Kick-off: release plunger for the test-mass rig

The gravitational physics laboratory needs a small piezoelectric stack linear actuator for its ground tests. Two units face each other and hold a gold-coated gold-platinum mass. Each unit grips the mass, takes it over on a small tip, then snaps the tip back so fast that the mass's own inertia breaks the adhesion. The laboratory will build ten units a year in its own workshop, which has a small lathe, a mill and a grinder.

What it must do
- Tip stroke 18 micrometres at 60 V, with up to 0.5 N on the mass.
- Withdrawal starting at 40 mm/s. Loss of power must withdraw the tip.
- One failed drive element must not cost us the release.
- Take 70 N of gripping force without loading the tip.

What it fits
- The feed drive's two-part saddle: bore 7.5 mm, 30 mm long. Its front face is the axial stop, 20.5 mm behind the contact point.
- The recess in the mass: a 90-degree cone running into a 6 mm bore. The flat floor lies 3.80 mm beyond the circle where the cone measures 8 mm. Only gold may touch the mass.
- The controller: two channels, 0 to 60 V, 0.3 A peak, each discharging through 220 ohms. The harness takes a keyed four-way plug at 1.25 mm pitch.
- The feed moves the plunger 17 mm, and the leads must follow.

Limits
- At most 12 mm across and 85 mm long without leads, and 20 g.
- High vacuum, 22 °C give or take 3 °C. No oil and nothing magnetic.
- Aim for 2,500 euros a unit, including bought parts, outside work and our own hours.

The designer's answer:

**Eighteen micrometres, twice over**

The forces at the mass are small: 0.5 N on the tip. The hard parts are the stroke, the fast return, and a second way to release. The 70 N grip must go round the drive, not through it.

A multilayer stack gives a little over 1 µm per millimetre of active ceramic, so 18 µm needs about 16 mm. I take eight 2 mm chips between two 1 mm end plates: 3 x 3 x 18 mm. A lever would allow a shorter stack, but it adds flexures and moving mass, and costs stiffness. Direct drive fits the length, so I keep it.

The controller sets the capacitance. The tip starts back at stroke over time constant, so with 2 µF, 0.018 mm / (220 ohms x 2 µF) = 41 mm/s. The peak current is 60 / 220 = 0.27 A. A stack above 2.04 µF would be too slow.

For redundancy I could set two stacks side by side. Together they measure 6 x 3 mm, with a diagonal of 6.7 mm, which leaves 0.4 mm of wall in a 7.5 mm shank. A dead stack would also hold back the live one. In series, a dead stack is only a stiff link. So the column runs fixing pin, backup stack, spacer, main stack, tip. Either stack alone moves the tip.

**Pushing the tip home**

Ceramic needs steady compression, and the tip must return without power. I want about 75 N, which is 75 / 9 = 8 MPa on the stack. A copper-beryllium coil of 1 mm wire on a 4.9 mm mean diameter would see 8 x 75 x 4.9 / π = 940 MPa in shear, which is too much. Three copper-beryllium disc springs in series, 6 x 3.2 x 0.35 mm, do it in little more than a millimetre. Each is 0.47 mm high when free and 0.40 mm as fitted. With both stacks charged, each is pressed (0.21 + 0.036) / 3 = 0.082 mm of its 0.12 mm cone height.

The springs cost some stroke. At about 0.33 N/µm, 18 µm adds 6 N. I estimate that column and housing together give 0.2 µm/N, so 1.2 µm is lost. I therefore order stacks picked for 19.3 µm free stroke and 350 N blocking force.

A rear plug, M5 x 0.5, sets the preload. Turning it against the ceramic would twist the glue joints, so the fixing pin carries two lugs, 1.96 mm wide, in 2 mm slots in the tube. The slots open to the rear and also let the leads out. The price is a split thread: I estimate that the preload opens each prong by 0.02 to 0.03 mm. The slotted end is therefore turned to 7.4 mm or less, and the saddle clamps only the closed shank between slots and collar.

**A head that takes the grip**

The nose cap has a 90-degree cone that seats in the mass. It screws onto a front sleeve and seats on the sleeve's own cone. The sleeve butts against a collar on the tube, and the collar rests on the saddle. From 70 N, the collar's 17 mm² on the saddle sees about 4 MPa, and its 8.3 mm² under the sleeve about 8.5 MPa. None of it passes through the stacks.

The tip's contact pin, 0.8 mm across, passes through a 1 mm hole and stands 0.1 mm proud at rest. That puts its crown level with the recess floor, so I trim it 4 µm short. The gap leaves 14 µm of the stroke for pushing.

The preload pulls on the sleeve's lip. Its thinnest section is 0.35 mm, between the shim's recess and the outer cone. The area is about 7 mm², so 75 N gives 11 MPa, and the 175 N of an overturned plug 25 MPa, plus some bending.

**Titanium, from bar**

The unit must be non-magnetic and under 20 g. Steel at 7.9 g/cm³ instead of titanium's 4.5 would add about 9 g and break the limit. Aluminium is light, but over 36 mm of ceramic and 3 °C it grows 36 x 0.000023 x 3 = 2.5 µm, more than half of the tip's gap. Titanium grows 0.9 µm. So the housing, pin, spacer, tip, guide and shim are titanium grade 2.

Titanium galls on itself, and oil is forbidden. Sleeve, spacer and fixing pin are anodised, so each screwed or close-sliding titanium pair has one treated face. The plug is phosphor bronze. Cap and tip are polished and then sputtered with gold outside.

At ten a year no mould or die pays. Every made piece is turned from bar, with slots, flats and seats milled. The cost aim also decides for square stacks and plain sliding fits instead of ring stacks and wire-cut flexure guides. All three threads share a 0.5 mm pitch.

The tube's bore is 4.5 mm from end to end. The stack's diagonal is 4.24 mm, and 4.5 mm also suits the core of the M5 x 0.5 thread. Pin and spacer slide in it with 0.04 mm play. Seats 3.05 mm square centre and key the stacks.

**Leads past a full bore**

Between electrode face and bore there is 0.75 mm. The solder points stand 0.2 mm high at most, and insulated 0.4 mm leads fit. They run back through grooves in spacer and pin, tied by dabs of soft resin that let them follow the stroke. One pair leaves through each slot, 10 mm from the rear, clear of the 7 mm plug. Some 55 mm of free lead forms a loop. Exit and connector are about 30 mm apart, and 47 mm after the feed, so it stays slack.

**Building it without twisting the ceramic**

Pin, stacks and spacer are bonded in a V-block, with the dry tip as gauge. The column goes into the tube from the rear, because the lugs can't enter from the front. The plug follows, half a turn short. With the tube nose up, the tip is bonded on, clocked by its flats. Then come one disc, the guide, two discs and the shim. The sleeve goes home over free springs.

Now the plug is turned until the tip has risen 0.21 mm from first touch. The driver slips at 0.1 N m, which by my estimate limits an overturned plug to 175 N, or 19 MPa on the ceramic. The cap goes on, the tip is trimmed, and epoxy in the slots locks the plug, bridges the prongs and grips the leads. After that, changing a stack means cutting out epoxy and breaking glue joints.

**Check against the brief**

- Stroke of 18 µm at 60 V: 19.3 - 1.2 = 18.1 µm by estimate, for either stack; to be tested, since 0.5 N at the tip takes another 0.1 µm. That leaves no margin: if it falls short, stacks with more free stroke must be ordered.
- Withdrawal: 41 mm/s at the start by calculation, but only at 2 µF, so the order must cap the capacitance at 2.04 µF; to be tested. On loss of power the stack discharges through the controller's 220 ohms, and the springs keep the tip pressed back on it: met while the leads are whole.
- One failed element: met for a stack that is dead before the handover. Missed if a lead breaks while its stack is charged, because the tip then stays out, or if a stack is crushed, which loses the preload. Before the unit is made, each stack needs a non-magnetic bleed resistor straight across its electrodes, for which room has still to be found, so that the tip creeps back and the other stack can make the release. The laboratory must also say whether it accepts the risk of a crushed stack, for which a single column has no cheap cure, or wants a separate second drive.
- Contact of 0.5 N: the drive has ample force, as 0.5 N costs it only 0.1 µm, but the crown misses. Its 1 mm radius gives about 650 MPa peak pressure, and grade 2 begins to yield near 1.6 x 275 = 440 MPa. It will flatten slightly above about 0.15 N. A radius of 1.8 mm would stay elastic, but adhesion grows with radius. The tip must be changed to a stronger titanium alloy before the unit is made, but only if the gold-platinum is shown to bear 650 MPa too. If it isn't, a harder tip would dent the mass, and the crown needs a radius large enough to spare it. The model still has the grade 2 tip with its 1 mm crown radius, and it has no bleed resistors yet.
- Grip of 70 N: the load path is met, since even the sleeve's thinnest 7 mm² would see only 10 MPa against a yield of 275 MPa; the 4 µm gap under load is to be tested.
- Saddle and contact point: met, with 34 mm of closed 7.5 mm shank for the 30 mm saddle and 20.5 mm from collar to crown.
- Recess: met by the cone, with the crown 3.80 mm beyond its 8 mm circle, then trimmed. Only gold touches the mass: met as drawn; whether the coating survives 0.5 N on the crown is to be tested.
- Controller, plug and 17 mm feed: met, with 0.27 A of 0.3 A, four keyed ways at 1.25 mm, and 55 mm of lead for 47 mm.
- Size: 10 mm across (limit 12) and 74 mm long (limit 85), met. Mass: about 16 g from the volumes, to be weighed.
- Vacuum: no oil, and the bore vents through the slots ahead of the epoxy and through the pin hole. Outgassing is to be tested, above all of the nylon plug, which must give way to a PEEK one if it fails.
- Non-magnetic: met by the made pieces; the bought ones are to be tested, and their orders must rule out steel and nickel plating.
- Temperature: the ceramic shrinks by some 5 ppm/K as the titanium grows, which makes 1.5 µm of drift against a 4 µm gap, met.
- Cost: not costed; parts, outside work and hours must be added up against 2,500 euros before release. Stock bar, square stacks, one thread pitch and plain fits serve it.

Three compromises remain. The plug sets both preload and tip position, and one degree moves the tip 1.4 µm, so trimming takes patience. No hard stop relieves the ceramic if the tip is pushed back; this stays open until a handling guard for the nose, not in the model yet, is added. And if the tip's flange used all its play, 0.04 mm over 2.8 mm, the pin would lean 0.11 mm at the nose, against a gap of 0.1 mm. The tip is therefore bonded under an aligning ring, and its freedom is checked.

design.py (build123d, millimetres) builds the pieces and their assembly, and ends with product, the parts list, where each made piece names the folder of its shop programs. Its other words: bodies: what moves as one, the first standing still; joins: how the copies of a body hold; joints: a tree, each at 0 in the pose drawn; flexible: thin and springy; springs: their two ends; cables: drawn only; order: each copy with the way it comes from, and how far; show: about six seconds of the product at work; stands: false if it is held, hung or bolted down; mounted: what a wall, door or bench holds; bends: pressed aside as the other moves; part_of: the larger machine; in_place: wound, tied or threaded where it sits; carries: the load of its use; yearly: how many are made in a year; spec: the ratings, loads, sizes and flows of such a product; drives: what moves each axis; tools: tool points with their payload.

FILE: design.py
"""Piezoelectric release plunger: a stack pushes the gold tip of a conical head 18 um forward and lets it snap back.

Every made piece lies along its own X, with the origin in the middle of its rear face.
"""

from math import asin, degrees, radians, sqrt, tan

from build123d import *


# Whole unit
LENGTH, DIAMETER = 74, 10
STROKE, VOLTS, SPEED = 0.018, 60, 40  # of the tip, by one stack; mm a second as it retracts
FREE_STROKE, BLOCKING_N = 0.0193, 350  # of a bare stack; the springs (0.33 N/um) on column and housing (0.2 um/N) take 6% of the stroke
CONTACT_N, GRAB_N = 0.5, 70  # on the tip, and on the cap's cone
PUSH_N, STALL_N = 5, 100  # at the tip, over the preload: what costs 1 um of the stroke, and what takes all of it
PITCH = 0.5  # of all three threads; sleeve and cap engage six turns, which strip later than their thin walls yield
PLAY = 0.04  # on the diameter of sliding fits, taken off the shaft
LEAD_IN, EDGE = 0.3, 0.1  # chamfers where pieces enter each other, and broken edges; sliders, tail and hub taper by 0.1 a side over that length
RELIEF_W, RELIEF_OVER = 1.5, 0.1  # thread reliefs, and how far inner ones exceed the thread

# Plunger tube. The feed drive's two-part saddle clamps the closed shank (7.5 h7), between the slots and the collar, which is its axial stop
TUBE_D, TUBE_L, BORE_D = 7.5, 64.5, 4.5  # one reamed bore from end to end; it is also the core of the plug's thread
SLOT_W, SLOT_L = 2, 18.8  # two slots, open to the rear, for the lugs and the leads
PRONG_D = 7.4  # the slotted end opens 0.03 a side under the preload, before the tip is set; so relieved, no clamp bears on it
REAR_STEP_D, REAR_STEP_L = 6.6, 5
COLLAR_D, COLLAR_L, COLLAR_END = 9, 1.5, 55
COLLAR_FLATS = 8  # for the spanner that holds the tube against the sleeve's
SLEEVE_THREAD_D, SLEEVE_THREAD_L = 8, 6  # M8 x 0.5
TUBE_RELIEF_D = 7.3
PLUG_THREAD_L, THREAD_TAPER_L = 8.5, 1  # the tap's depth, and a run-out of 14 degrees: the stacks' corners meet no ledge on their way in

# Rear plug, the preload screw. It is turned until a gauge on the tip has risen 0.21 from first touch, by a driver that slips at 0.1 N m
PLUG_D, PLUG_L = 5, 7  # M5 x 0.5
SOCKET_D, SOCKET_L = 2, 3
DRIVER_SLOT_W, DRIVER_SLOT_L = 0.5, 1

# Piezo stack: eight chips between two passive end plates
STACK_W, CHIP_L, CHIPS, END_PLATE_L = 3, 2, 8, 1
STACK_L = CHIPS * CHIP_L + 2 * END_PLATE_L
CHIP_EDGE = 0.05  # the glue seam between two chips
SOLDER_D, SOLDER_OFFSET, BUS_D = 0.7, 0.75, 0.12
SOLDER_H = 0.2  # at most, which leaves 0.35 to the bore; clear parylene covers electrodes, bus wires and solder
STACK_TOLERANCE = 0.02  # on its width, each way

# The four seats that centre and key the stacks, with walls on all four sides; the ceramic's corners stay 0.05 or more off the bore
SEAT_W = STACK_W + 0.05
SEAT_DEPTH = 0.5
SEAT_LEAD_ANGLE = 30  # of the lead-in round each mouth
SEAT_CORNER_D = 1.2  # cleared corners of the tip's seat
SEAT_RUN_W = 1.25  # in pin and spacer the cutter runs out through the rim, at the corners and at the grooves

TAIL_L, LUG_L, NECK_L, BODY_L = 11, 2, 3, 8
NECK_D, LUG_SPAN = 3, 7.5
TAIL_PLAY = 0.1  # vents the plug's socket
LUG_ROOT_R = 2
GROOVE_W, GROOVE_DEPTH = 2, 0.7  # round-bottomed lead grooves in pin and spacer; the depth from the bore's wall
PIN_L = TAIL_L + LUG_L + NECK_L + BODY_L

SPACER_L = 2.8

# Tip
FLANGE_L = 3
FLANGE_FLATS, FLANGE_FLATS_L = 6, 1.2  # square to the seat, so that a gripper clocks it to the stack
STEP_D, STEP_L = 3.1, 0.3  # centres the first disc spring
STEM_D, STEM_L, STEM_R = 2.2, 4, 0.6
CONTACT_D, CONTACT_R = 0.8, 1

# Spring pack: three discs in series, each pressed 0.07, give 8 MPa on the ceramic
PRELOAD_N = 75
DISC_D, DISC_BORE, DISC_T = 6, 3.2, 0.35
DISC_FITTED = 0.4
DISC_FREE = 0.47  # at 68% of the cone's height with both stacks charged; pressed flat (125 N, 970 MPa at OM) a disc takes no set
GUIDE_T, GUIDE_BORE = 0.5, 2.3
GUIDE_HUB_L = 1.5
SHIM_T = 0.5  # ground on fitting, so that the pin stands proud as it should at the right preload

# Front sleeve
SLEEVE_GRIP_L = 6.3
SLEEVE_FLATS = 9.5  # for a 3/8 inch spanner, 0.5 N m
CHAMBER_D = 6.3  # takes the tube's pilot and guides the tip's flange
RECESS_D, RECESS_L = 6.1, 0.9  # centres the shim
LIP_D, LIP_T = 3.5, 0.7
CAP_THREAD_D = 8.5  # M8.5 x 0.5
SLEEVE_NECK_D, SLEEVE_NECK_L = 8.2, 0.7
SLEEVE_CONE_L = 1.4  # 90 degree cone that centres the cap
END_GAP = 0.1  # at faces that must not seat before the collar and the cone do

# Nose cap
CAP_X = 62.8
TIP_PROUD = 0.1  # the pin's crown stands out at rest too: the cone takes the grab in the mass's recess, with the tip 4 um short of its floor
CAP_BARREL_L, CAP_CONE_L = 6.4, 2.4  # the 90 degree cone seats in the test mass
DOME_D, DOME_L, NOSE_D = 4.8, 1.4, 1.2
DOME_ROOT_R, DOME_R = 0.8, 1
SKIRT_L = 1.6  # plain mouth ahead of the thread
CAVITY_L, DRILL_POINT, PIN_HOLE_D = 1, 118, 1
NOTCH_W, NOTCH_L = 5.5, 1.2  # for a hook key
LOCK_HOLE_D, LOCK_HOLE_X = 0.6, 1  # takes a drop of epoxy

# Leads and their connector
LEAD_D = 0.4
LANE_Y, LANE_Z = 1.85, LEAD_D / 2  # two leads side by side over each electrode face, between its rows of solder points
TACK_D, TACK_L = 4.3, 1.5  # dabs of soft resin tie them into the grooves, under the sliding faces, and let them follow the stroke
EXIT_X, EXIT_Y, EXIT_ANGLE = 10, 0.3, 45  # a pair leaves sideways through each slot, well ahead of the plug
BEAD_X, BEAD_L = 1, 11  # epoxy in each slot locks the plug, bridges the prongs and grips the leads; their bends inside are the slack
CONNECTOR_X, LOOP_Y = -20, 20  # a loop beside the screwdriver's way takes the feed drive's 17 mm of travel
CONNECTOR_L, CONNECTOR_W, CONNECTOR_H, CONTACT_PITCH = 4, 6.75, 3.2, 1.25  # 1.25 mm crimp housing
KEY_W, KEY_H, WAY_W, WAY_L = 0.6, 0.5, 0.8, 1.2  # its keys and its four ways

# Stations along the axis, from the rear face
AXIS_Z = DIAMETER / 2
PIN_X = PLUG_L - SOCKET_L
BACKUP_X = PIN_X + PIN_L - SEAT_DEPTH
SPACER_X = BACKUP_X + STACK_L - SEAT_DEPTH
MAIN_X = SPACER_X + SPACER_L - SEAT_DEPTH
TIP_X = MAIN_X + STACK_L - SEAT_DEPTH
PACK_X = TIP_X + FLANGE_L
GUIDE_X = PACK_X + DISC_FITTED
FRONT_DISCS_X = GUIDE_X + GUIDE_T
SHIM_X = FRONT_DISCS_X + 2 * DISC_FITTED
LIP_X = SHIM_X + SHIM_T

# Sizes that follow
SLIDER_D = BORE_D - PLAY
GROOVE_FLOOR = BORE_D / 2 - GROOVE_DEPTH
TAIL_D = SOCKET_D - TAIL_PLAY
LUG_W = SLOT_W - PLAY
FLANGE_D = PILOT_D = CHAMBER_D - PLAY
SEAT_CORNER_SPAN = SEAT_W - SEAT_CORNER_D / 2  # between the centres of the cleared corners
SEAT_MOUTH_W = SEAT_W + 2 * LEAD_IN * tan(radians(SEAT_LEAD_ANGLE))
TIP_L = LENGTH - TIP_X
CONTACT_SAG = CONTACT_R - sqrt(CONTACT_R**2 - (CONTACT_D / 2) ** 2)
SLEEVE_L = LIP_X + LIP_T - COLLAR_END
SLEEVE_NECK_X = SLEEVE_GRIP_L + (DIAMETER - SLEEVE_NECK_D) / 2
SLEEVE_STEP_X = SLEEVE_THREAD_L + END_GAP
CAP_L = LENGTH - TIP_PROUD - CAP_X
CAP_CONE_X = COLLAR_END + SLEEVE_L - SLEEVE_CONE_L - CAP_X
CAP_FLOOR_X = CAP_CONE_X + SLEEVE_CONE_L + END_GAP
CAP_FLOOR_D = CAP_THREAD_D - 2 * (SLEEVE_CONE_L + END_GAP)
CAVITY_POINT_L = LIP_D / 2 / tan(radians(DRILL_POINT / 2))
SOLDER_R = (SOLDER_D**2 / 4 + SOLDER_H**2) / (2 * SOLDER_H)
SOLDER_POINTS = [(END_PLATE_L + (k + 0.5) * CHIP_L, SOLDER_OFFSET * (-1) ** k) for k in range(CHIPS)]
TACKS_X = [PIN_X + PIN_L - BODY_L, BACKUP_X - TACK_L, SPACER_X + (SPACER_L - TACK_L) / 2]  # at both ends of the pin's grooves, and in the spacer's
EXIT_Z = (PLUG_D + PRONG_D) / 4

FROM_REAR = (Align.MIN, Align.CENTER, Align.CENTER)


def outline(*corners):
    """A closed half section through corners (x, diameter), or (x, diameter, radius) where one is rounded. Profiles run from rear to front."""
    with BuildSketch() as section:
        Polygon(*[(x, d / 2) for x, d, *_ in corners], align=None)
        for x, d, *radius in corners:
            if radius:
                fillet(section.vertices().sort_by_distance((x, d / 2, 0))[0], radius[0])
    return section.sketch


def lead_grooves(x):
    """The section of the two lead grooves, across the axis at x."""
    with BuildSketch(Plane.YZ.offset(x)) as grooves:
        with GridLocations(2 * GROOVE_FLOOR + GROOVE_W, 0, 2, 1):
            Circle(GROOVE_W / 2)
    return grooves.sketch


def seat_mouth(face):
    """The square from which a seat's lead-in narrows."""
    with BuildSketch(face) as mouth:
        Rectangle(SEAT_MOUTH_W, SEAT_MOUTH_W)
    return mouth.sketch


def slider_seat(face):
    """A stack's seat in pin or spacer. Two pads stay above and below it, and two on each side."""
    with BuildSketch(face) as seat:
        Rectangle(SEAT_W, SEAT_W)
        Rectangle(BORE_D, SEAT_RUN_W)
        with GridLocations(SEAT_W - SEAT_RUN_W, 0, 2, 1):
            Rectangle(SEAT_RUN_W, BORE_D)
    return seat.sketch


def front_face(x):
    """The plane across the axis at x that looks to the rear, into the piece."""
    return Plane((x, 0, 0), x_dir=(0, 1, 0), z_dir=(-1, 0, 0))


def flats(x, across):
    """What goes from both sides of a round, from x on, to leave two flats."""
    with BuildSketch(Plane.YZ.offset(x)) as sides:
        with GridLocations(across + DIAMETER, 0, 2, 1):
            Rectangle(DIAMETER, DIAMETER)
    return sides.sketch


TUBE_PROFILE = [
    (0, REAR_STEP_D - 2 * EDGE), (EDGE, REAR_STEP_D), (REAR_STEP_L, REAR_STEP_D),
    (REAR_STEP_L, PRONG_D - 2 * EDGE), (REAR_STEP_L + EDGE, PRONG_D), (SLOT_L + EDGE, PRONG_D),
    (SLOT_L + EDGE + LEAD_IN, TUBE_D), (COLLAR_END - COLLAR_L, TUBE_D),
    (COLLAR_END - COLLAR_L, COLLAR_D), (COLLAR_END, COLLAR_D), (COLLAR_END, SLEEVE_THREAD_D),
    (COLLAR_END + SLEEVE_THREAD_L - LEAD_IN, SLEEVE_THREAD_D), (COLLAR_END + SLEEVE_THREAD_L, SLEEVE_THREAD_D - 2 * LEAD_IN),
    (COLLAR_END + SLEEVE_THREAD_L, PILOT_D), (TUBE_L - LEAD_IN, PILOT_D), (TUBE_L, PILOT_D - 2 * LEAD_IN),
]
THREAD_RUN_OUT = [(PLUG_THREAD_L, PLUG_D), (PLUG_THREAD_L + THREAD_TAPER_L, BORE_D)]


def make_plunger_tube():
    with BuildPart() as tube:
        revolve(outline((0, 0), *TUBE_PROFILE, (TUBE_L, 0)), Axis.X)
        with BuildSketch():  # thread relief at the collar
            with Locations((COLLAR_END, TUBE_RELIEF_D / 2)):
                Rectangle(RELIEF_W, COLLAR_L, align=Align.MIN)
        revolve(axis=Axis.X, mode=Mode.SUBTRACT)
        with Locations(Plane.YZ.offset(TUBE_L)):  # the guide bore
            CounterSinkHole(BORE_D / 2, BORE_D / 2 + EDGE, counter_sink_angle=90)
        with Locations(Plane.ZY):  # the plug's thread
            CounterSinkHole(PLUG_D / 2, PLUG_D / 2 + EDGE, PLUG_THREAD_L, counter_sink_angle=90)
        revolve(outline((PLUG_THREAD_L, 0), *THREAD_RUN_OUT, (PLUG_THREAD_L + THREAD_TAPER_L, 0)), Axis.X, mode=Mode.SUBTRACT)
        extrude(flats(COLLAR_END - COLLAR_L, COLLAR_FLATS), COLLAR_L, mode=Mode.SUBTRACT)
        with BuildSketch():  # both slots
            SlotOverall(2 * SLOT_L, SLOT_W)
            RegularPolygon(SLOT_W / 2 + LEAD_IN, 4)  # leads the lugs in
        extrude(amount=TUBE_D, both=True, mode=Mode.SUBTRACT)
    return tube.part


PLUG_PROFILE = [(0, PLUG_D - 2 * LEAD_IN), (LEAD_IN, PLUG_D), (PLUG_L - LEAD_IN, PLUG_D), (PLUG_L, PLUG_D - 2 * LEAD_IN)]


def make_rear_plug():
    with BuildPart() as plug:
        revolve(outline((0, 0), *PLUG_PROFILE, (PLUG_L, 0)), Axis.X)
        with Locations(Plane.YZ.offset(PLUG_L)):  # the tail bears on the socket's flat floor
            CounterSinkHole(SOCKET_D / 2, SOCKET_D / 2 + LEAD_IN, SOCKET_L, counter_sink_angle=90)
        Box(DRIVER_SLOT_L, PLUG_D, DRIVER_SLOT_W, align=FROM_REAR, mode=Mode.SUBTRACT)
    return plug.part


PIN_PROFILE = [
    (0, TAIL_D - 2 * EDGE), (LEAD_IN, TAIL_D), (TAIL_L, TAIL_D), (TAIL_L, LUG_SPAN), (TAIL_L + LUG_L, LUG_SPAN),
    (TAIL_L + LUG_L, NECK_D), (PIN_L - BODY_L, NECK_D), (PIN_L - BODY_L, SLIDER_D),
    (PIN_L - LEAD_IN, SLIDER_D), (PIN_L, SLIDER_D - 2 * EDGE),
]


def make_fixing_pin():
    with BuildPart() as pin:
        revolve(outline((0, 0), *PIN_PROFILE, (PIN_L, 0)), Axis.X)
        with BuildSketch(Plane.YZ.offset(TAIL_L)):  # what goes from the flange to leave a hub and two lugs
            Circle(LUG_SPAN)
            Circle(NECK_D / 2, mode=Mode.SUBTRACT)
            Rectangle(LUG_W, 2 * LUG_SPAN, mode=Mode.SUBTRACT)
            fillet(vertices().sort_by_distance((0, 0, 0))[:4], LUG_ROOT_R)
        extrude(amount=LUG_L, mode=Mode.SUBTRACT)
        extrude(lead_grooves(PIN_L - BODY_L), BODY_L, mode=Mode.SUBTRACT)
        extrude(slider_seat(front_face(PIN_L)), SEAT_DEPTH, mode=Mode.SUBTRACT)
        extrude(seat_mouth(front_face(PIN_L)), LEAD_IN, taper=SEAT_LEAD_ANGLE, mode=Mode.SUBTRACT)
    return pin.part


SPACER_PROFILE = [(0, SLIDER_D - 2 * EDGE), (LEAD_IN, SLIDER_D), (SPACER_L - LEAD_IN, SLIDER_D), (SPACER_L, SLIDER_D - 2 * EDGE)]


def make_spacer():
    with BuildPart() as spacer:
        revolve(outline((0, 0), *SPACER_PROFILE, (SPACER_L, 0)), Axis.X)
        extrude(lead_grooves(0), SPACER_L, mode=Mode.SUBTRACT)
        for face in (Plane.YZ, front_face(SPACER_L)):
            extrude(slider_seat(face), SEAT_DEPTH, mode=Mode.SUBTRACT)
            extrude(seat_mouth(face), LEAD_IN, taper=SEAT_LEAD_ANGLE, mode=Mode.SUBTRACT)
    return spacer.part


TIP_PROFILE = [
    (0, FLANGE_D - 2 * EDGE), (EDGE, FLANGE_D), (FLANGE_L - EDGE, FLANGE_D), (FLANGE_L, FLANGE_D - 2 * EDGE),
    (FLANGE_L, STEP_D), (FLANGE_L + STEP_L - EDGE, STEP_D), (FLANGE_L + STEP_L, STEP_D - 2 * EDGE), (FLANGE_L + STEP_L, STEM_D),
    (FLANGE_L + STEM_L, STEM_D, STEM_R), (FLANGE_L + STEM_L, CONTACT_D), (TIP_L - CONTACT_SAG, CONTACT_D),
]


def make_tip():
    with BuildPart() as tip:
        revolve(outline((0, 0), *TIP_PROFILE, (TIP_L - CONTACT_SAG, 0)), Axis.X)
        with BuildSketch():  # the spherical end of the contact pin
            with BuildLine():
                RadiusArc((TIP_L - CONTACT_SAG, CONTACT_D / 2), (TIP_L, 0), CONTACT_R)
                Polyline((TIP_L, 0), (TIP_L - CONTACT_SAG, 0), (TIP_L - CONTACT_SAG, CONTACT_D / 2))
            make_face()
        revolve(axis=Axis.X)
        with BuildSketch(Plane.YZ):  # square seat for the stack
            Rectangle(SEAT_W, SEAT_W)
            with GridLocations(SEAT_CORNER_SPAN, SEAT_CORNER_SPAN, 2, 2):
                Circle(SEAT_CORNER_D / 2)
        extrude(amount=SEAT_DEPTH, mode=Mode.SUBTRACT)
        extrude(seat_mouth(Plane.YZ), LEAD_IN, taper=SEAT_LEAD_ANGLE, mode=Mode.SUBTRACT)
        extrude(flats(0, FLANGE_FLATS), FLANGE_FLATS_L, mode=Mode.SUBTRACT)
    return tip.part


GUIDE_PROFILE = [(0, DISC_D), (GUIDE_T, DISC_D), (GUIDE_T, STEP_D), (GUIDE_T + GUIDE_HUB_L - LEAD_IN, STEP_D), (GUIDE_T + GUIDE_HUB_L, STEP_D - 2 * EDGE)]


def make_spring_guide():
    with BuildPart() as guide:
        revolve(outline((0, GUIDE_BORE), *GUIDE_PROFILE, (GUIDE_T + GUIDE_HUB_L, GUIDE_BORE)), Axis.X)
    return guide.part


SHIM_PROFILE = [(0, DISC_D), (SHIM_T - EDGE, DISC_D), (SHIM_T, DISC_D - 2 * EDGE)]


def make_shim():
    with BuildPart() as shim:
        revolve(outline((0, DISC_BORE), *SHIM_PROFILE, (SHIM_T, DISC_BORE)), Axis.X)
    return shim.part


SLEEVE_PROFILE = [
    (0, DIAMETER - 2 * EDGE), (EDGE, DIAMETER), (SLEEVE_GRIP_L, DIAMETER), (SLEEVE_NECK_X, SLEEVE_NECK_D),
    (SLEEVE_NECK_X + SLEEVE_NECK_L, SLEEVE_NECK_D), (SLEEVE_NECK_X + SLEEVE_NECK_L + LEAD_IN, CAP_THREAD_D),
    (SLEEVE_L - SLEEVE_CONE_L, CAP_THREAD_D), (SLEEVE_L, CAP_THREAD_D - 2 * SLEEVE_CONE_L),
]
SLEEVE_INSIDE = [
    (0, SLEEVE_THREAD_D + 2 * EDGE), (EDGE, SLEEVE_THREAD_D), (SLEEVE_STEP_X - RELIEF_W, SLEEVE_THREAD_D),
    (SLEEVE_STEP_X - RELIEF_W, SLEEVE_THREAD_D + RELIEF_OVER), (SLEEVE_STEP_X, SLEEVE_THREAD_D + RELIEF_OVER),
    (SLEEVE_STEP_X, CHAMBER_D + 2 * LEAD_IN), (SLEEVE_STEP_X + LEAD_IN, CHAMBER_D),
    (SLEEVE_L - LIP_T - RECESS_L - LEAD_IN, CHAMBER_D), (SLEEVE_L - LIP_T - RECESS_L, RECESS_D),
    (SLEEVE_L - LIP_T, RECESS_D), (SLEEVE_L - LIP_T, LIP_D), (SLEEVE_L, LIP_D),
]


def make_front_sleeve():
    with BuildPart() as sleeve:
        revolve(outline((0, 0), *SLEEVE_PROFILE, (SLEEVE_L, 0)), Axis.X)
        revolve(outline((0, 0), *SLEEVE_INSIDE, (SLEEVE_L, 0)), Axis.X, mode=Mode.SUBTRACT)
        extrude(flats(0, SLEEVE_FLATS), SLEEVE_NECK_X, mode=Mode.SUBTRACT)
    return sleeve.part


CAP_PROFILE = [
    (0, DIAMETER - 2 * EDGE), (EDGE, DIAMETER), (CAP_BARREL_L, DIAMETER),
    (CAP_BARREL_L + CAP_CONE_L, DIAMETER - 2 * CAP_CONE_L, DOME_ROOT_R), (CAP_L - DOME_L, DOME_D, DOME_R), (CAP_L, NOSE_D),
]
CAP_INSIDE = [
    (0, CAP_THREAD_D + RELIEF_OVER + 2 * EDGE), (EDGE, CAP_THREAD_D + RELIEF_OVER), (SKIRT_L, CAP_THREAD_D + RELIEF_OVER),
    (SKIRT_L, CAP_THREAD_D), (CAP_CONE_X - RELIEF_W, CAP_THREAD_D), (CAP_CONE_X - RELIEF_W, CAP_THREAD_D + RELIEF_OVER),
    (CAP_CONE_X, CAP_THREAD_D + RELIEF_OVER), (CAP_CONE_X, CAP_THREAD_D), (CAP_FLOOR_X, CAP_FLOOR_D), (CAP_FLOOR_X, LIP_D),
    (CAP_FLOOR_X + CAVITY_L, LIP_D), (CAP_FLOOR_X + CAVITY_L + CAVITY_POINT_L, 0),
]


def make_nose_cap():
    with BuildPart() as cap:
        revolve(outline((0, 0), *CAP_PROFILE, (CAP_L, 0)), Axis.X)
        revolve(outline((0, 0), *CAP_INSIDE), Axis.X, mode=Mode.SUBTRACT)
        with Locations(Plane.YZ.offset(CAP_L)):
            Hole(PIN_HOLE_D / 2)
        Box(NOTCH_L, NOTCH_W, DIAMETER, align=(Align.MIN, Align.CENTER, Align.MIN), mode=Mode.SUBTRACT)
        with Locations((LOCK_HOLE_X, 0, 0)):
            Cylinder(LOCK_HOLE_D / 2, DIAMETER, align=(Align.CENTER, Align.CENTER, Align.MAX), mode=Mode.SUBTRACT)
    return cap.part


def make_disc_spring():
    """As fitted: the inner edge at the rear, the rim at the front."""
    with BuildPart() as disc:
        revolve(outline((0, DISC_BORE), (DISC_FITTED - DISC_T, DISC_D), (DISC_FITTED, DISC_D), (DISC_T, DISC_BORE)), Axis.X)
    return disc.part


def make_piezo_stack():
    """The rear end plate and the chips, with a glue seam between each two."""
    with BuildPart() as stack:
        Box(STACK_L - END_PLATE_L, STACK_W, STACK_W, align=FROM_REAR)
        with Locations(*[(END_PLATE_L + k * CHIP_L, 0, 0) for k in range(CHIPS)]):
            Box(2 * CHIP_EDGE, STACK_W, STACK_W, mode=Mode.SUBTRACT)
            Box(2 * CHIP_EDGE, STACK_W - 2 * CHIP_EDGE, STACK_W - 2 * CHIP_EDGE)
    return stack.part


def make_stack_end_plate():
    """The stack's output end."""
    with BuildPart() as plate:
        Box(END_PLATE_L, STACK_W, STACK_W, align=FROM_REAR)
    return plate.part


def make_bus_wire():
    """The zigzag wire and its solder points on the stack's -Y face."""
    face = Plane.XZ.offset(STACK_W / 2)
    with BuildPart() as bus:
        with Locations(face.offset(SOLDER_H - SOLDER_R)):
            with Locations(*SOLDER_POINTS):
                Sphere(SOLDER_R, arc_size1=degrees(asin(1 - SOLDER_H / SOLDER_R)), align=None)
        with BuildSketch(face):
            for start, end in zip(SOLDER_POINTS, SOLDER_POINTS[1:]):
                SlotCenterPoint((Vector(start) + Vector(end)) / 2, end, BUS_D)
        extrude(amount=BUS_D)
    return bus.part


def make_lead_tack():
    """Lies in the +Y groove of pin or spacer, round the two lanes."""
    with BuildPart() as tack:
        with BuildSketch(Plane.YZ):
            Circle(TACK_D / 2)
            with Locations((GROOVE_FLOOR + GROOVE_W / 2, 0)):
                Circle(GROOVE_W / 2, mode=Mode.INTERSECT)
            with Locations((LANE_Y, 0)):
                SlotCenterToCenter(2 * LANE_Z, LEAD_D, rotation=90, mode=Mode.SUBTRACT)
        extrude(amount=TACK_L)
    return tack.part


def make_epoxy_bead():
    """Fills the upper slot, under the tube's surface: over the plug's thread, and further on round two leads."""
    step_x, low_d, high_d = REAR_STEP_L - BEAD_X, REAR_STEP_D - EDGE, PRONG_D - EDGE
    with BuildPart() as bead:
        revolve(outline((0, PLUG_D), (0, low_d), (step_x, low_d), (step_x, high_d), (BEAD_L, high_d), (BEAD_L, PLUG_D)), Axis.X)
        Box(BEAD_L, SLOT_W, PRONG_D, align=(Align.MIN, Align.CENTER, Align.MIN), mode=Mode.INTERSECT)
        with Locations(*[(EXIT_X - BEAD_X, y, EXIT_Z) for y in (-EXIT_Y, EXIT_Y)]):
            Cylinder(LEAD_D / 2, PRONG_D, rotation=(0, EXIT_ANGLE - 90, 0), mode=Mode.SUBTRACT)
    return bead.part


def make_connector():
    """Its origin lies on the floor, under the face where the leads enter."""
    with BuildPart() as housing:
        Box(CONNECTOR_L, CONNECTOR_W, CONNECTOR_H - KEY_H, align=(Align.MAX, Align.CENTER, Align.MIN))
        with Locations((0, 0, CONNECTOR_H)):
            with GridLocations(0, CONNECTOR_W - 3 * KEY_W, 1, 2):
                Box(CONNECTOR_L, KEY_W, KEY_H, align=(Align.MAX, Align.CENTER, Align.MAX))
        with Locations((-CONNECTOR_L, 0, (CONNECTOR_H - KEY_H) / 2)):
            with GridLocations(0, CONTACT_PITCH, 1, 4):
                Box(WAY_L, WAY_W, WAY_W, align=FROM_REAR, mode=Mode.SUBTRACT)
    return housing.part


def on_axis(x, y=0, z=0):
    return (x, y, AXIS_Z + z)


def lead(stack_x, side):
    """One lead from its solder point to the connector. The main pair takes the upper slot, the backup pair the lower."""
    main, back = stack_x == MAIN_X, (-1, 0, 0)
    body, up = ("middle", 1) if main else ("housing", -1)
    solder_x = stack_x + SOLDER_POINTS[3 if side < 0 else 4][0]
    lane_y, lane_z, exit_y, way_y = side * LANE_Y, up * LANE_Z, side * EXIT_Y, side * CONTACT_PITCH * (1.5 if main else 0.5)
    lug_x, way_z, slope = PIN_X + TAIL_L, (CONNECTOR_H - KEY_H) / 2, tan(radians(EXIT_ANGLE))
    run = (PRONG_D / 2 - EXIT_Z + LEAD_D / 2) / slope  # half of the straight way through the bead
    way = [[body, on_axis(solder_x, side * (STACK_W + LEAD_D) / 2, -SOLDER_OFFSET), (-1, side * 0.25, 0.5)],
           [body, on_axis(solder_x - CHIP_L, lane_y, -LANE_Z), back]]
    if main:
        way += [[body, on_axis(MAIN_X, lane_y, lane_z), back], [body, on_axis(SPACER_X, lane_y, lane_z), back]]
    way += [["housing", on_axis(x, lane_y, lane_z), back] for x in (BACKUP_X, TACKS_X[0], lug_x + LUG_L / 2)]
    way += [["housing", on_axis(lug_x - LUG_L, side * SLOT_W / 2, up * SLOT_W / 2), (-1, -side * 0.5, up * 0.4)]]
    way += [["housing", on_axis(EXIT_X - k * run, exit_y, up * (EXIT_Z + k * run * slope)), (-1, 0, up * slope)] for k in (-1, 1)]
    way += [["housing", on_axis(PLUG_L, 2 * exit_y, up * (AXIS_Z - LEAD_D)), back],
            ["housing", ((PLUG_L + CONNECTOR_X) / 2, LOOP_Y + side * CONTACT_PITCH * 1.5, way_z + main * CONNECTOR_H), back],
            ["housing", (CONNECTOR_X, way_y, way_z), back]]
    return {"d": LEAD_D, "finish": "#b8741a plastic", "through": way}  # stranded copper in amber polyimide


if __name__ == "__main__":
    stack, end_plate, bus_wire, disc = make_piezo_stack(), make_stack_end_plate(), make_bus_wire(), make_disc_spring()
    assembly = Compound(children=[
        Location(on_axis(0)) * make_plunger_tube(),  # Plunger tube-1
        Location(on_axis(0)) * make_rear_plug(),  # Rear plug-1
        Location(on_axis(PIN_X)) * make_fixing_pin(),  # Fixing pin-1
        *[Location(on_axis(x)) * stack for x in (BACKUP_X, MAIN_X)],  # Piezo stack
        *[Location(on_axis(x + STACK_L - END_PLATE_L)) * end_plate for x in (BACKUP_X, MAIN_X)],  # Stack end plate
        *[Location(on_axis(x), (turn, 0, 0)) * bus_wire for x in (BACKUP_X, MAIN_X) for turn in (0, 180)],  # Bus wire
        Location(on_axis(SPACER_X)) * make_spacer(),  # Spacer-1
        Location(on_axis(TIP_X)) * make_tip(),  # Tip-1
        Location(on_axis(PACK_X)) * disc,  # Disc spring-1
        Location(on_axis(GUIDE_X)) * make_spring_guide(),  # Spring guide-1
        Location(on_axis(FRONT_DISCS_X + DISC_FITTED), (0, 180, 0)) * disc,  # Disc spring-2
        Location(on_axis(FRONT_DISCS_X + DISC_FITTED)) * disc,  # Disc spring-3
        Location(on_axis(SHIM_X)) * make_shim(),  # Shim-1
        Location(on_axis(COLLAR_END)) * make_front_sleeve(),  # Front sleeve-1
        Location(on_axis(CAP_X)) * make_nose_cap(),  # Nose cap-1
        *[Location(on_axis(BEAD_X), (turn, 0, 0)) * make_epoxy_bead() for turn in (0, 180)],  # Epoxy bead
        *[Location(on_axis(x), (turn, 0, 0)) * make_lead_tack() for x in TACKS_X for turn in (0, 180)],  # Lead tack
        Location((CONNECTOR_X, 0, 0)) * make_connector(),  # Connector-1
    ])

TITANIUM = "titanium grade 2"
ANODISED = "anodised titanium"  # grey anti-galling film on one piece of each titanium pair that screws or slides together
GOLD = "gold"  # no bath plates titanium: the steps end with the polish, and an outside coater sputters the gold
BRONZE = "phosphor bronze"  # non-magnetic, and doesn't gall on titanium
STACK = (f"multilayer piezo stack actuator {STACK_W} x {STACK_W} (+-{STACK_TOLERANCE}) x {STACK_L}, {VOLTS} V, picked for {FREE_STROKE * 1000:.1f} um free stroke, "
         f"{BLOCKING_N} N, 2 uF, with leads, chips and solder insulated with 20 um of parylene")
FORWARD, BACKWARD = [1, 0, 0], [-1, 0, 0]
BACKUP_STACK = ["Piezo stack-1", "Stack end plate-1", "Bus wire-1", "Bus wire-2"]
MAIN_STACK = ["Piezo stack-2", "Stack end plate-2", "Bus wire-3", "Bus wire-4"]
PIN_TACKS, SPACER_TACKS = [f"Lead tack-{k}" for k in (1, 2, 3, 4)], ["Lead tack-5", "Lead tack-6"]


def thread(male, d, start, end):
    return {"male": male, "d": d, "pitch": PITCH, "from": [start, 0, 0], "to": [end, 0, 0]}


product = {
    "name": "Piezoelectric release plunger",
    "yearly": 10,
    "pieces": {
        "Plunger tube": {"folder": "plunger_tube", "material": TITANIUM, "finish": "titanium",
                         "threads": [thread(False, PLUG_D, 0, PLUG_THREAD_L), thread(True, SLEEVE_THREAD_D, COLLAR_END + RELIEF_W, COLLAR_END + SLEEVE_THREAD_L)]},
        "Rear plug": {"folder": "rear_plug", "material": BRONZE, "finish": "bronze", "threads": [thread(True, PLUG_D, 0, PLUG_L)]},
        "Fixing pin": {"folder": "fixing_pin", "material": TITANIUM, "finish": ANODISED},
        "Spacer": {"folder": "spacer", "material": TITANIUM, "finish": ANODISED},
        "Tip": {"folder": "tip", "material": TITANIUM, "finish": GOLD},
        "Spring guide": {"folder": "spring_guide", "material": TITANIUM, "finish": "titanium"},
        "Shim": {"folder": "shim", "material": TITANIUM, "finish": "titanium"},
        "Front sleeve": {"folder": "front_sleeve", "material": TITANIUM, "finish": ANODISED,
                         "threads": [thread(False, SLEEVE_THREAD_D, 0, SLEEVE_STEP_X - RELIEF_W), thread(True, CAP_THREAD_D, SLEEVE_NECK_X + SLEEVE_NECK_L + PITCH, SLEEVE_L - SLEEVE_CONE_L)]},
        "Nose cap": {"folder": "nose_cap", "material": TITANIUM, "finish": GOLD, "threads": [thread(False, CAP_THREAD_D, SKIRT_L, CAP_CONE_X - RELIEF_W)]},
        "Piezo stack": {"bought": STACK, "material": "ceramic", "finish": "white ceramic", "grams": 1.2},
        "Stack end plate": {"bought": STACK, "material": "ceramic", "finish": "light grey ceramic", "grams": 0.07},
        "Bus wire": {"bought": STACK, "material": "copper", "finish": "tin", "grams": 0.005},
        "Disc spring": {"bought": f"disc spring {DISC_D} x {DISC_BORE} x {DISC_T}, free height {DISC_FREE}, {PRELOAD_N} N at {DISC_FITTED}, copper-beryllium",
                        "material": "copper-beryllium", "finish": "copper", "grams": 0.06, "flexible": True},
        "Epoxy bead": {"bought": "low-outgassing epoxy resin, two-part", "material": "epoxy resin", "finish": "grey plastic", "grams": 0.025},
        "Lead tack": {"bought": "low-outgassing polyurethane staking resin, Shore A 55", "material": "polyurethane resin", "finish": "#b8741a plastic", "grams": 0.001},
        "Connector": {"bought": "keyed crimp plug, 4 ways, 1.25 mm pitch, 125 V 1 A", "material": "PA6", "finish": "#e8e2d0 plastic", "grams": 0.1},  # PA66
    },
    "bodies": {
        "housing": ["Plunger tube-1"],
        "middle": ["Stack end plate-1", "Spacer-1", "Piezo stack-2", "Bus wire-3", "Bus wire-4", *SPACER_TACKS],
        "tip": ["Stack end plate-2", "Tip-1"],
    },
    "joins": [
        ["Piezo stack-1", "Fixing pin-1", "glue"],
        ["Stack end plate-1", "Spacer-1", "glue"],
        ["Piezo stack-2", "Spacer-1", "glue"],
        ["Stack end plate-2", "Tip-1", "glue"],
        *[[tack, "Fixing pin-1", "glue"] for tack in PIN_TACKS],
        *[[tack, "Spacer-1", "glue"] for tack in SPACER_TACKS],
        *[[bead, held, "glue"] for bead in ("Epoxy bead-1", "Epoxy bead-2") for held in ("Plunger tube-1", "Rear plug-1")],
        ["Front sleeve-1", "Plunger tube-1", "glue"],  # a drop of epoxy at the collar's flats locks the thread
        ["Nose cap-1", "Front sleeve-1", "glue"],  # through the locking hole
    ],
    "joints": [
        {"name": "backup", "type": "slide", "on": "housing", "moves": "middle", "at": on_axis(BACKUP_X + STACK_L), "axis": FORWARD, "range": [0, STROKE]},
        {"name": "release", "type": "slide", "on": "middle", "moves": "tip", "at": on_axis(MAIN_X + STACK_L), "axis": FORWARD, "range": [0, STROKE]},
    ],
    "drives": [
        {"joint": "backup", "by": BACKUP_STACK[:2], "rated": PUSH_N, "peak": STALL_N, "speed": SPEED},
        {"joint": "release", "by": MAIN_STACK[:2], "rated": PUSH_N, "peak": STALL_N, "speed": SPEED},
    ],
    "tools": [{"on": "Tip-1", "at": on_axis(LENGTH), "payload_kg": 0.05}],
    "bends": [["Disc spring-1", "Tip-1"]],
    "springs": [{"copy": "Disc spring-1", "from": ["tip", on_axis(PACK_X)], "to": ["housing", on_axis(GUIDE_X)]}],
    # Supply: one rail, 0 to 60 V and 0.3 A peak, from the release controller in its own cabinet, with a channel for each stack.
    # Main stack (2 uF): channel 1, connector ways 1 (+) and 4 (-), the first two leads, through the upper slot.
    # Backup stack (2 uF): channel 2, ways 2 (+) and 3 (-), the last two leads, through the lower slot; shorted while it is idle.
    # Release and stop: the controller cuts the rail and discharges the stack through 220 ohms (0.27 A, 0.44 ms, 40 mm/s).
    # Polyimide-insulated leads and plug bear 1 A. The unit has no board, brake, encoder or sensor; without power the tip is back.
    "cables": [lead(x, side) for x in (MAIN_X, BACKUP_X) for side in (-1, 1)],
    "order": [
        # Bonded in a V-block with a step for the tip's flange: pin, spacer and the tip, dry as yet, lie on one axis, and their seats centre both ends of each stack.
        {"group": "column", "steps": [
            {"put": ["Fixing pin-1"]},
            {"put": BACKUP_STACK, "from": FORWARD, "travel": 5},
            {"put": ["Spacer-1"], "from": FORWARD, "travel": 5},
            {"put": MAIN_STACK, "from": FORWARD, "travel": 5},
            {"put": PIN_TACKS + SPACER_TACKS, "in_place": "poured"},  # the leads are tied down, and formed to stand out behind the lugs
        ]},
        {"put": ["Plunger tube-1"]},  # held upright by its shank, rear end up
        {"put": ["@column"], "from": BACKWARD, "travel": 70},  # lowered in plumb; the leads follow the lugs down the open slots
        {"put": ["Rear plug-1"], "from": BACKWARD, "travel": 9},
        # The tube is turned nose up. The tip cures under a ring that lines its flange up with the pilot; the pack then lies on it, centred by step, stem and hub.
        {"put": ["Tip-1"], "from": FORWARD, "travel": 5},
        *[{"put": [copy], "from": FORWARD, "travel": 10} for copy in ("Disc spring-1", "Spring guide-1", "Disc spring-2", "Disc spring-3", "Shim-1")],
        {"put": ["Front sleeve-1"], "from": FORWARD, "travel": 22},  # goes home over free springs, so nothing twists the ceramic
        {"put": ["Nose cap-1"], "from": FORWARD, "travel": 14},
        {"put": ["Epoxy bead-1", "Epoxy bead-2"], "in_place": "poured"},  # once preload and stand-out are set
        {"put": ["Connector-1"], "from": [0, 0, 1], "travel": 12},  # the leads' crimped contacts are pushed into it
    ],
    "show": [
        {"move": {"release": STROKE}, "seconds": 1.5},
        {"move": {"release": STROKE}, "seconds": 1},
        {"move": {"release": 0}, "seconds": 0.3},
        {"move": {"backup": STROKE}, "seconds": 1.5},
        {"move": {"backup": STROKE}, "seconds": 1},
        {"move": {"backup": 0}, "seconds": 0.3},
    ],
    "stands": False,
    "mounted": ["Plunger tube-1"],
    "part_of": "test mass grabbing and release mechanism",
    "carries": [{"on": ["Nose cap-1"], "newtons": GRAB_N, "way": BACKWARD}, {"on": ["Tip-1"], "newtons": CONTACT_N, "way": BACKWARD}],
    "spec": {
        "grams": 16,
        "size": [None, DIAMETER, DIAMETER],
        "volts": VOLTS,
        "work": [{"drive": joint, "by": "motor", "out": joint, "travel": STROKE, "newtons": PRELOAD_N + CONTACT_N, "rated": PRELOAD_N + PUSH_N} for joint in ("release", "backup")],
        "loads": [{"on": "Front sleeve-1", "newtons": PRELOAD_N, "way": FORWARD, "at": on_axis(LIP_X, z=DISC_BORE / 2 + 1)}],
    },
}
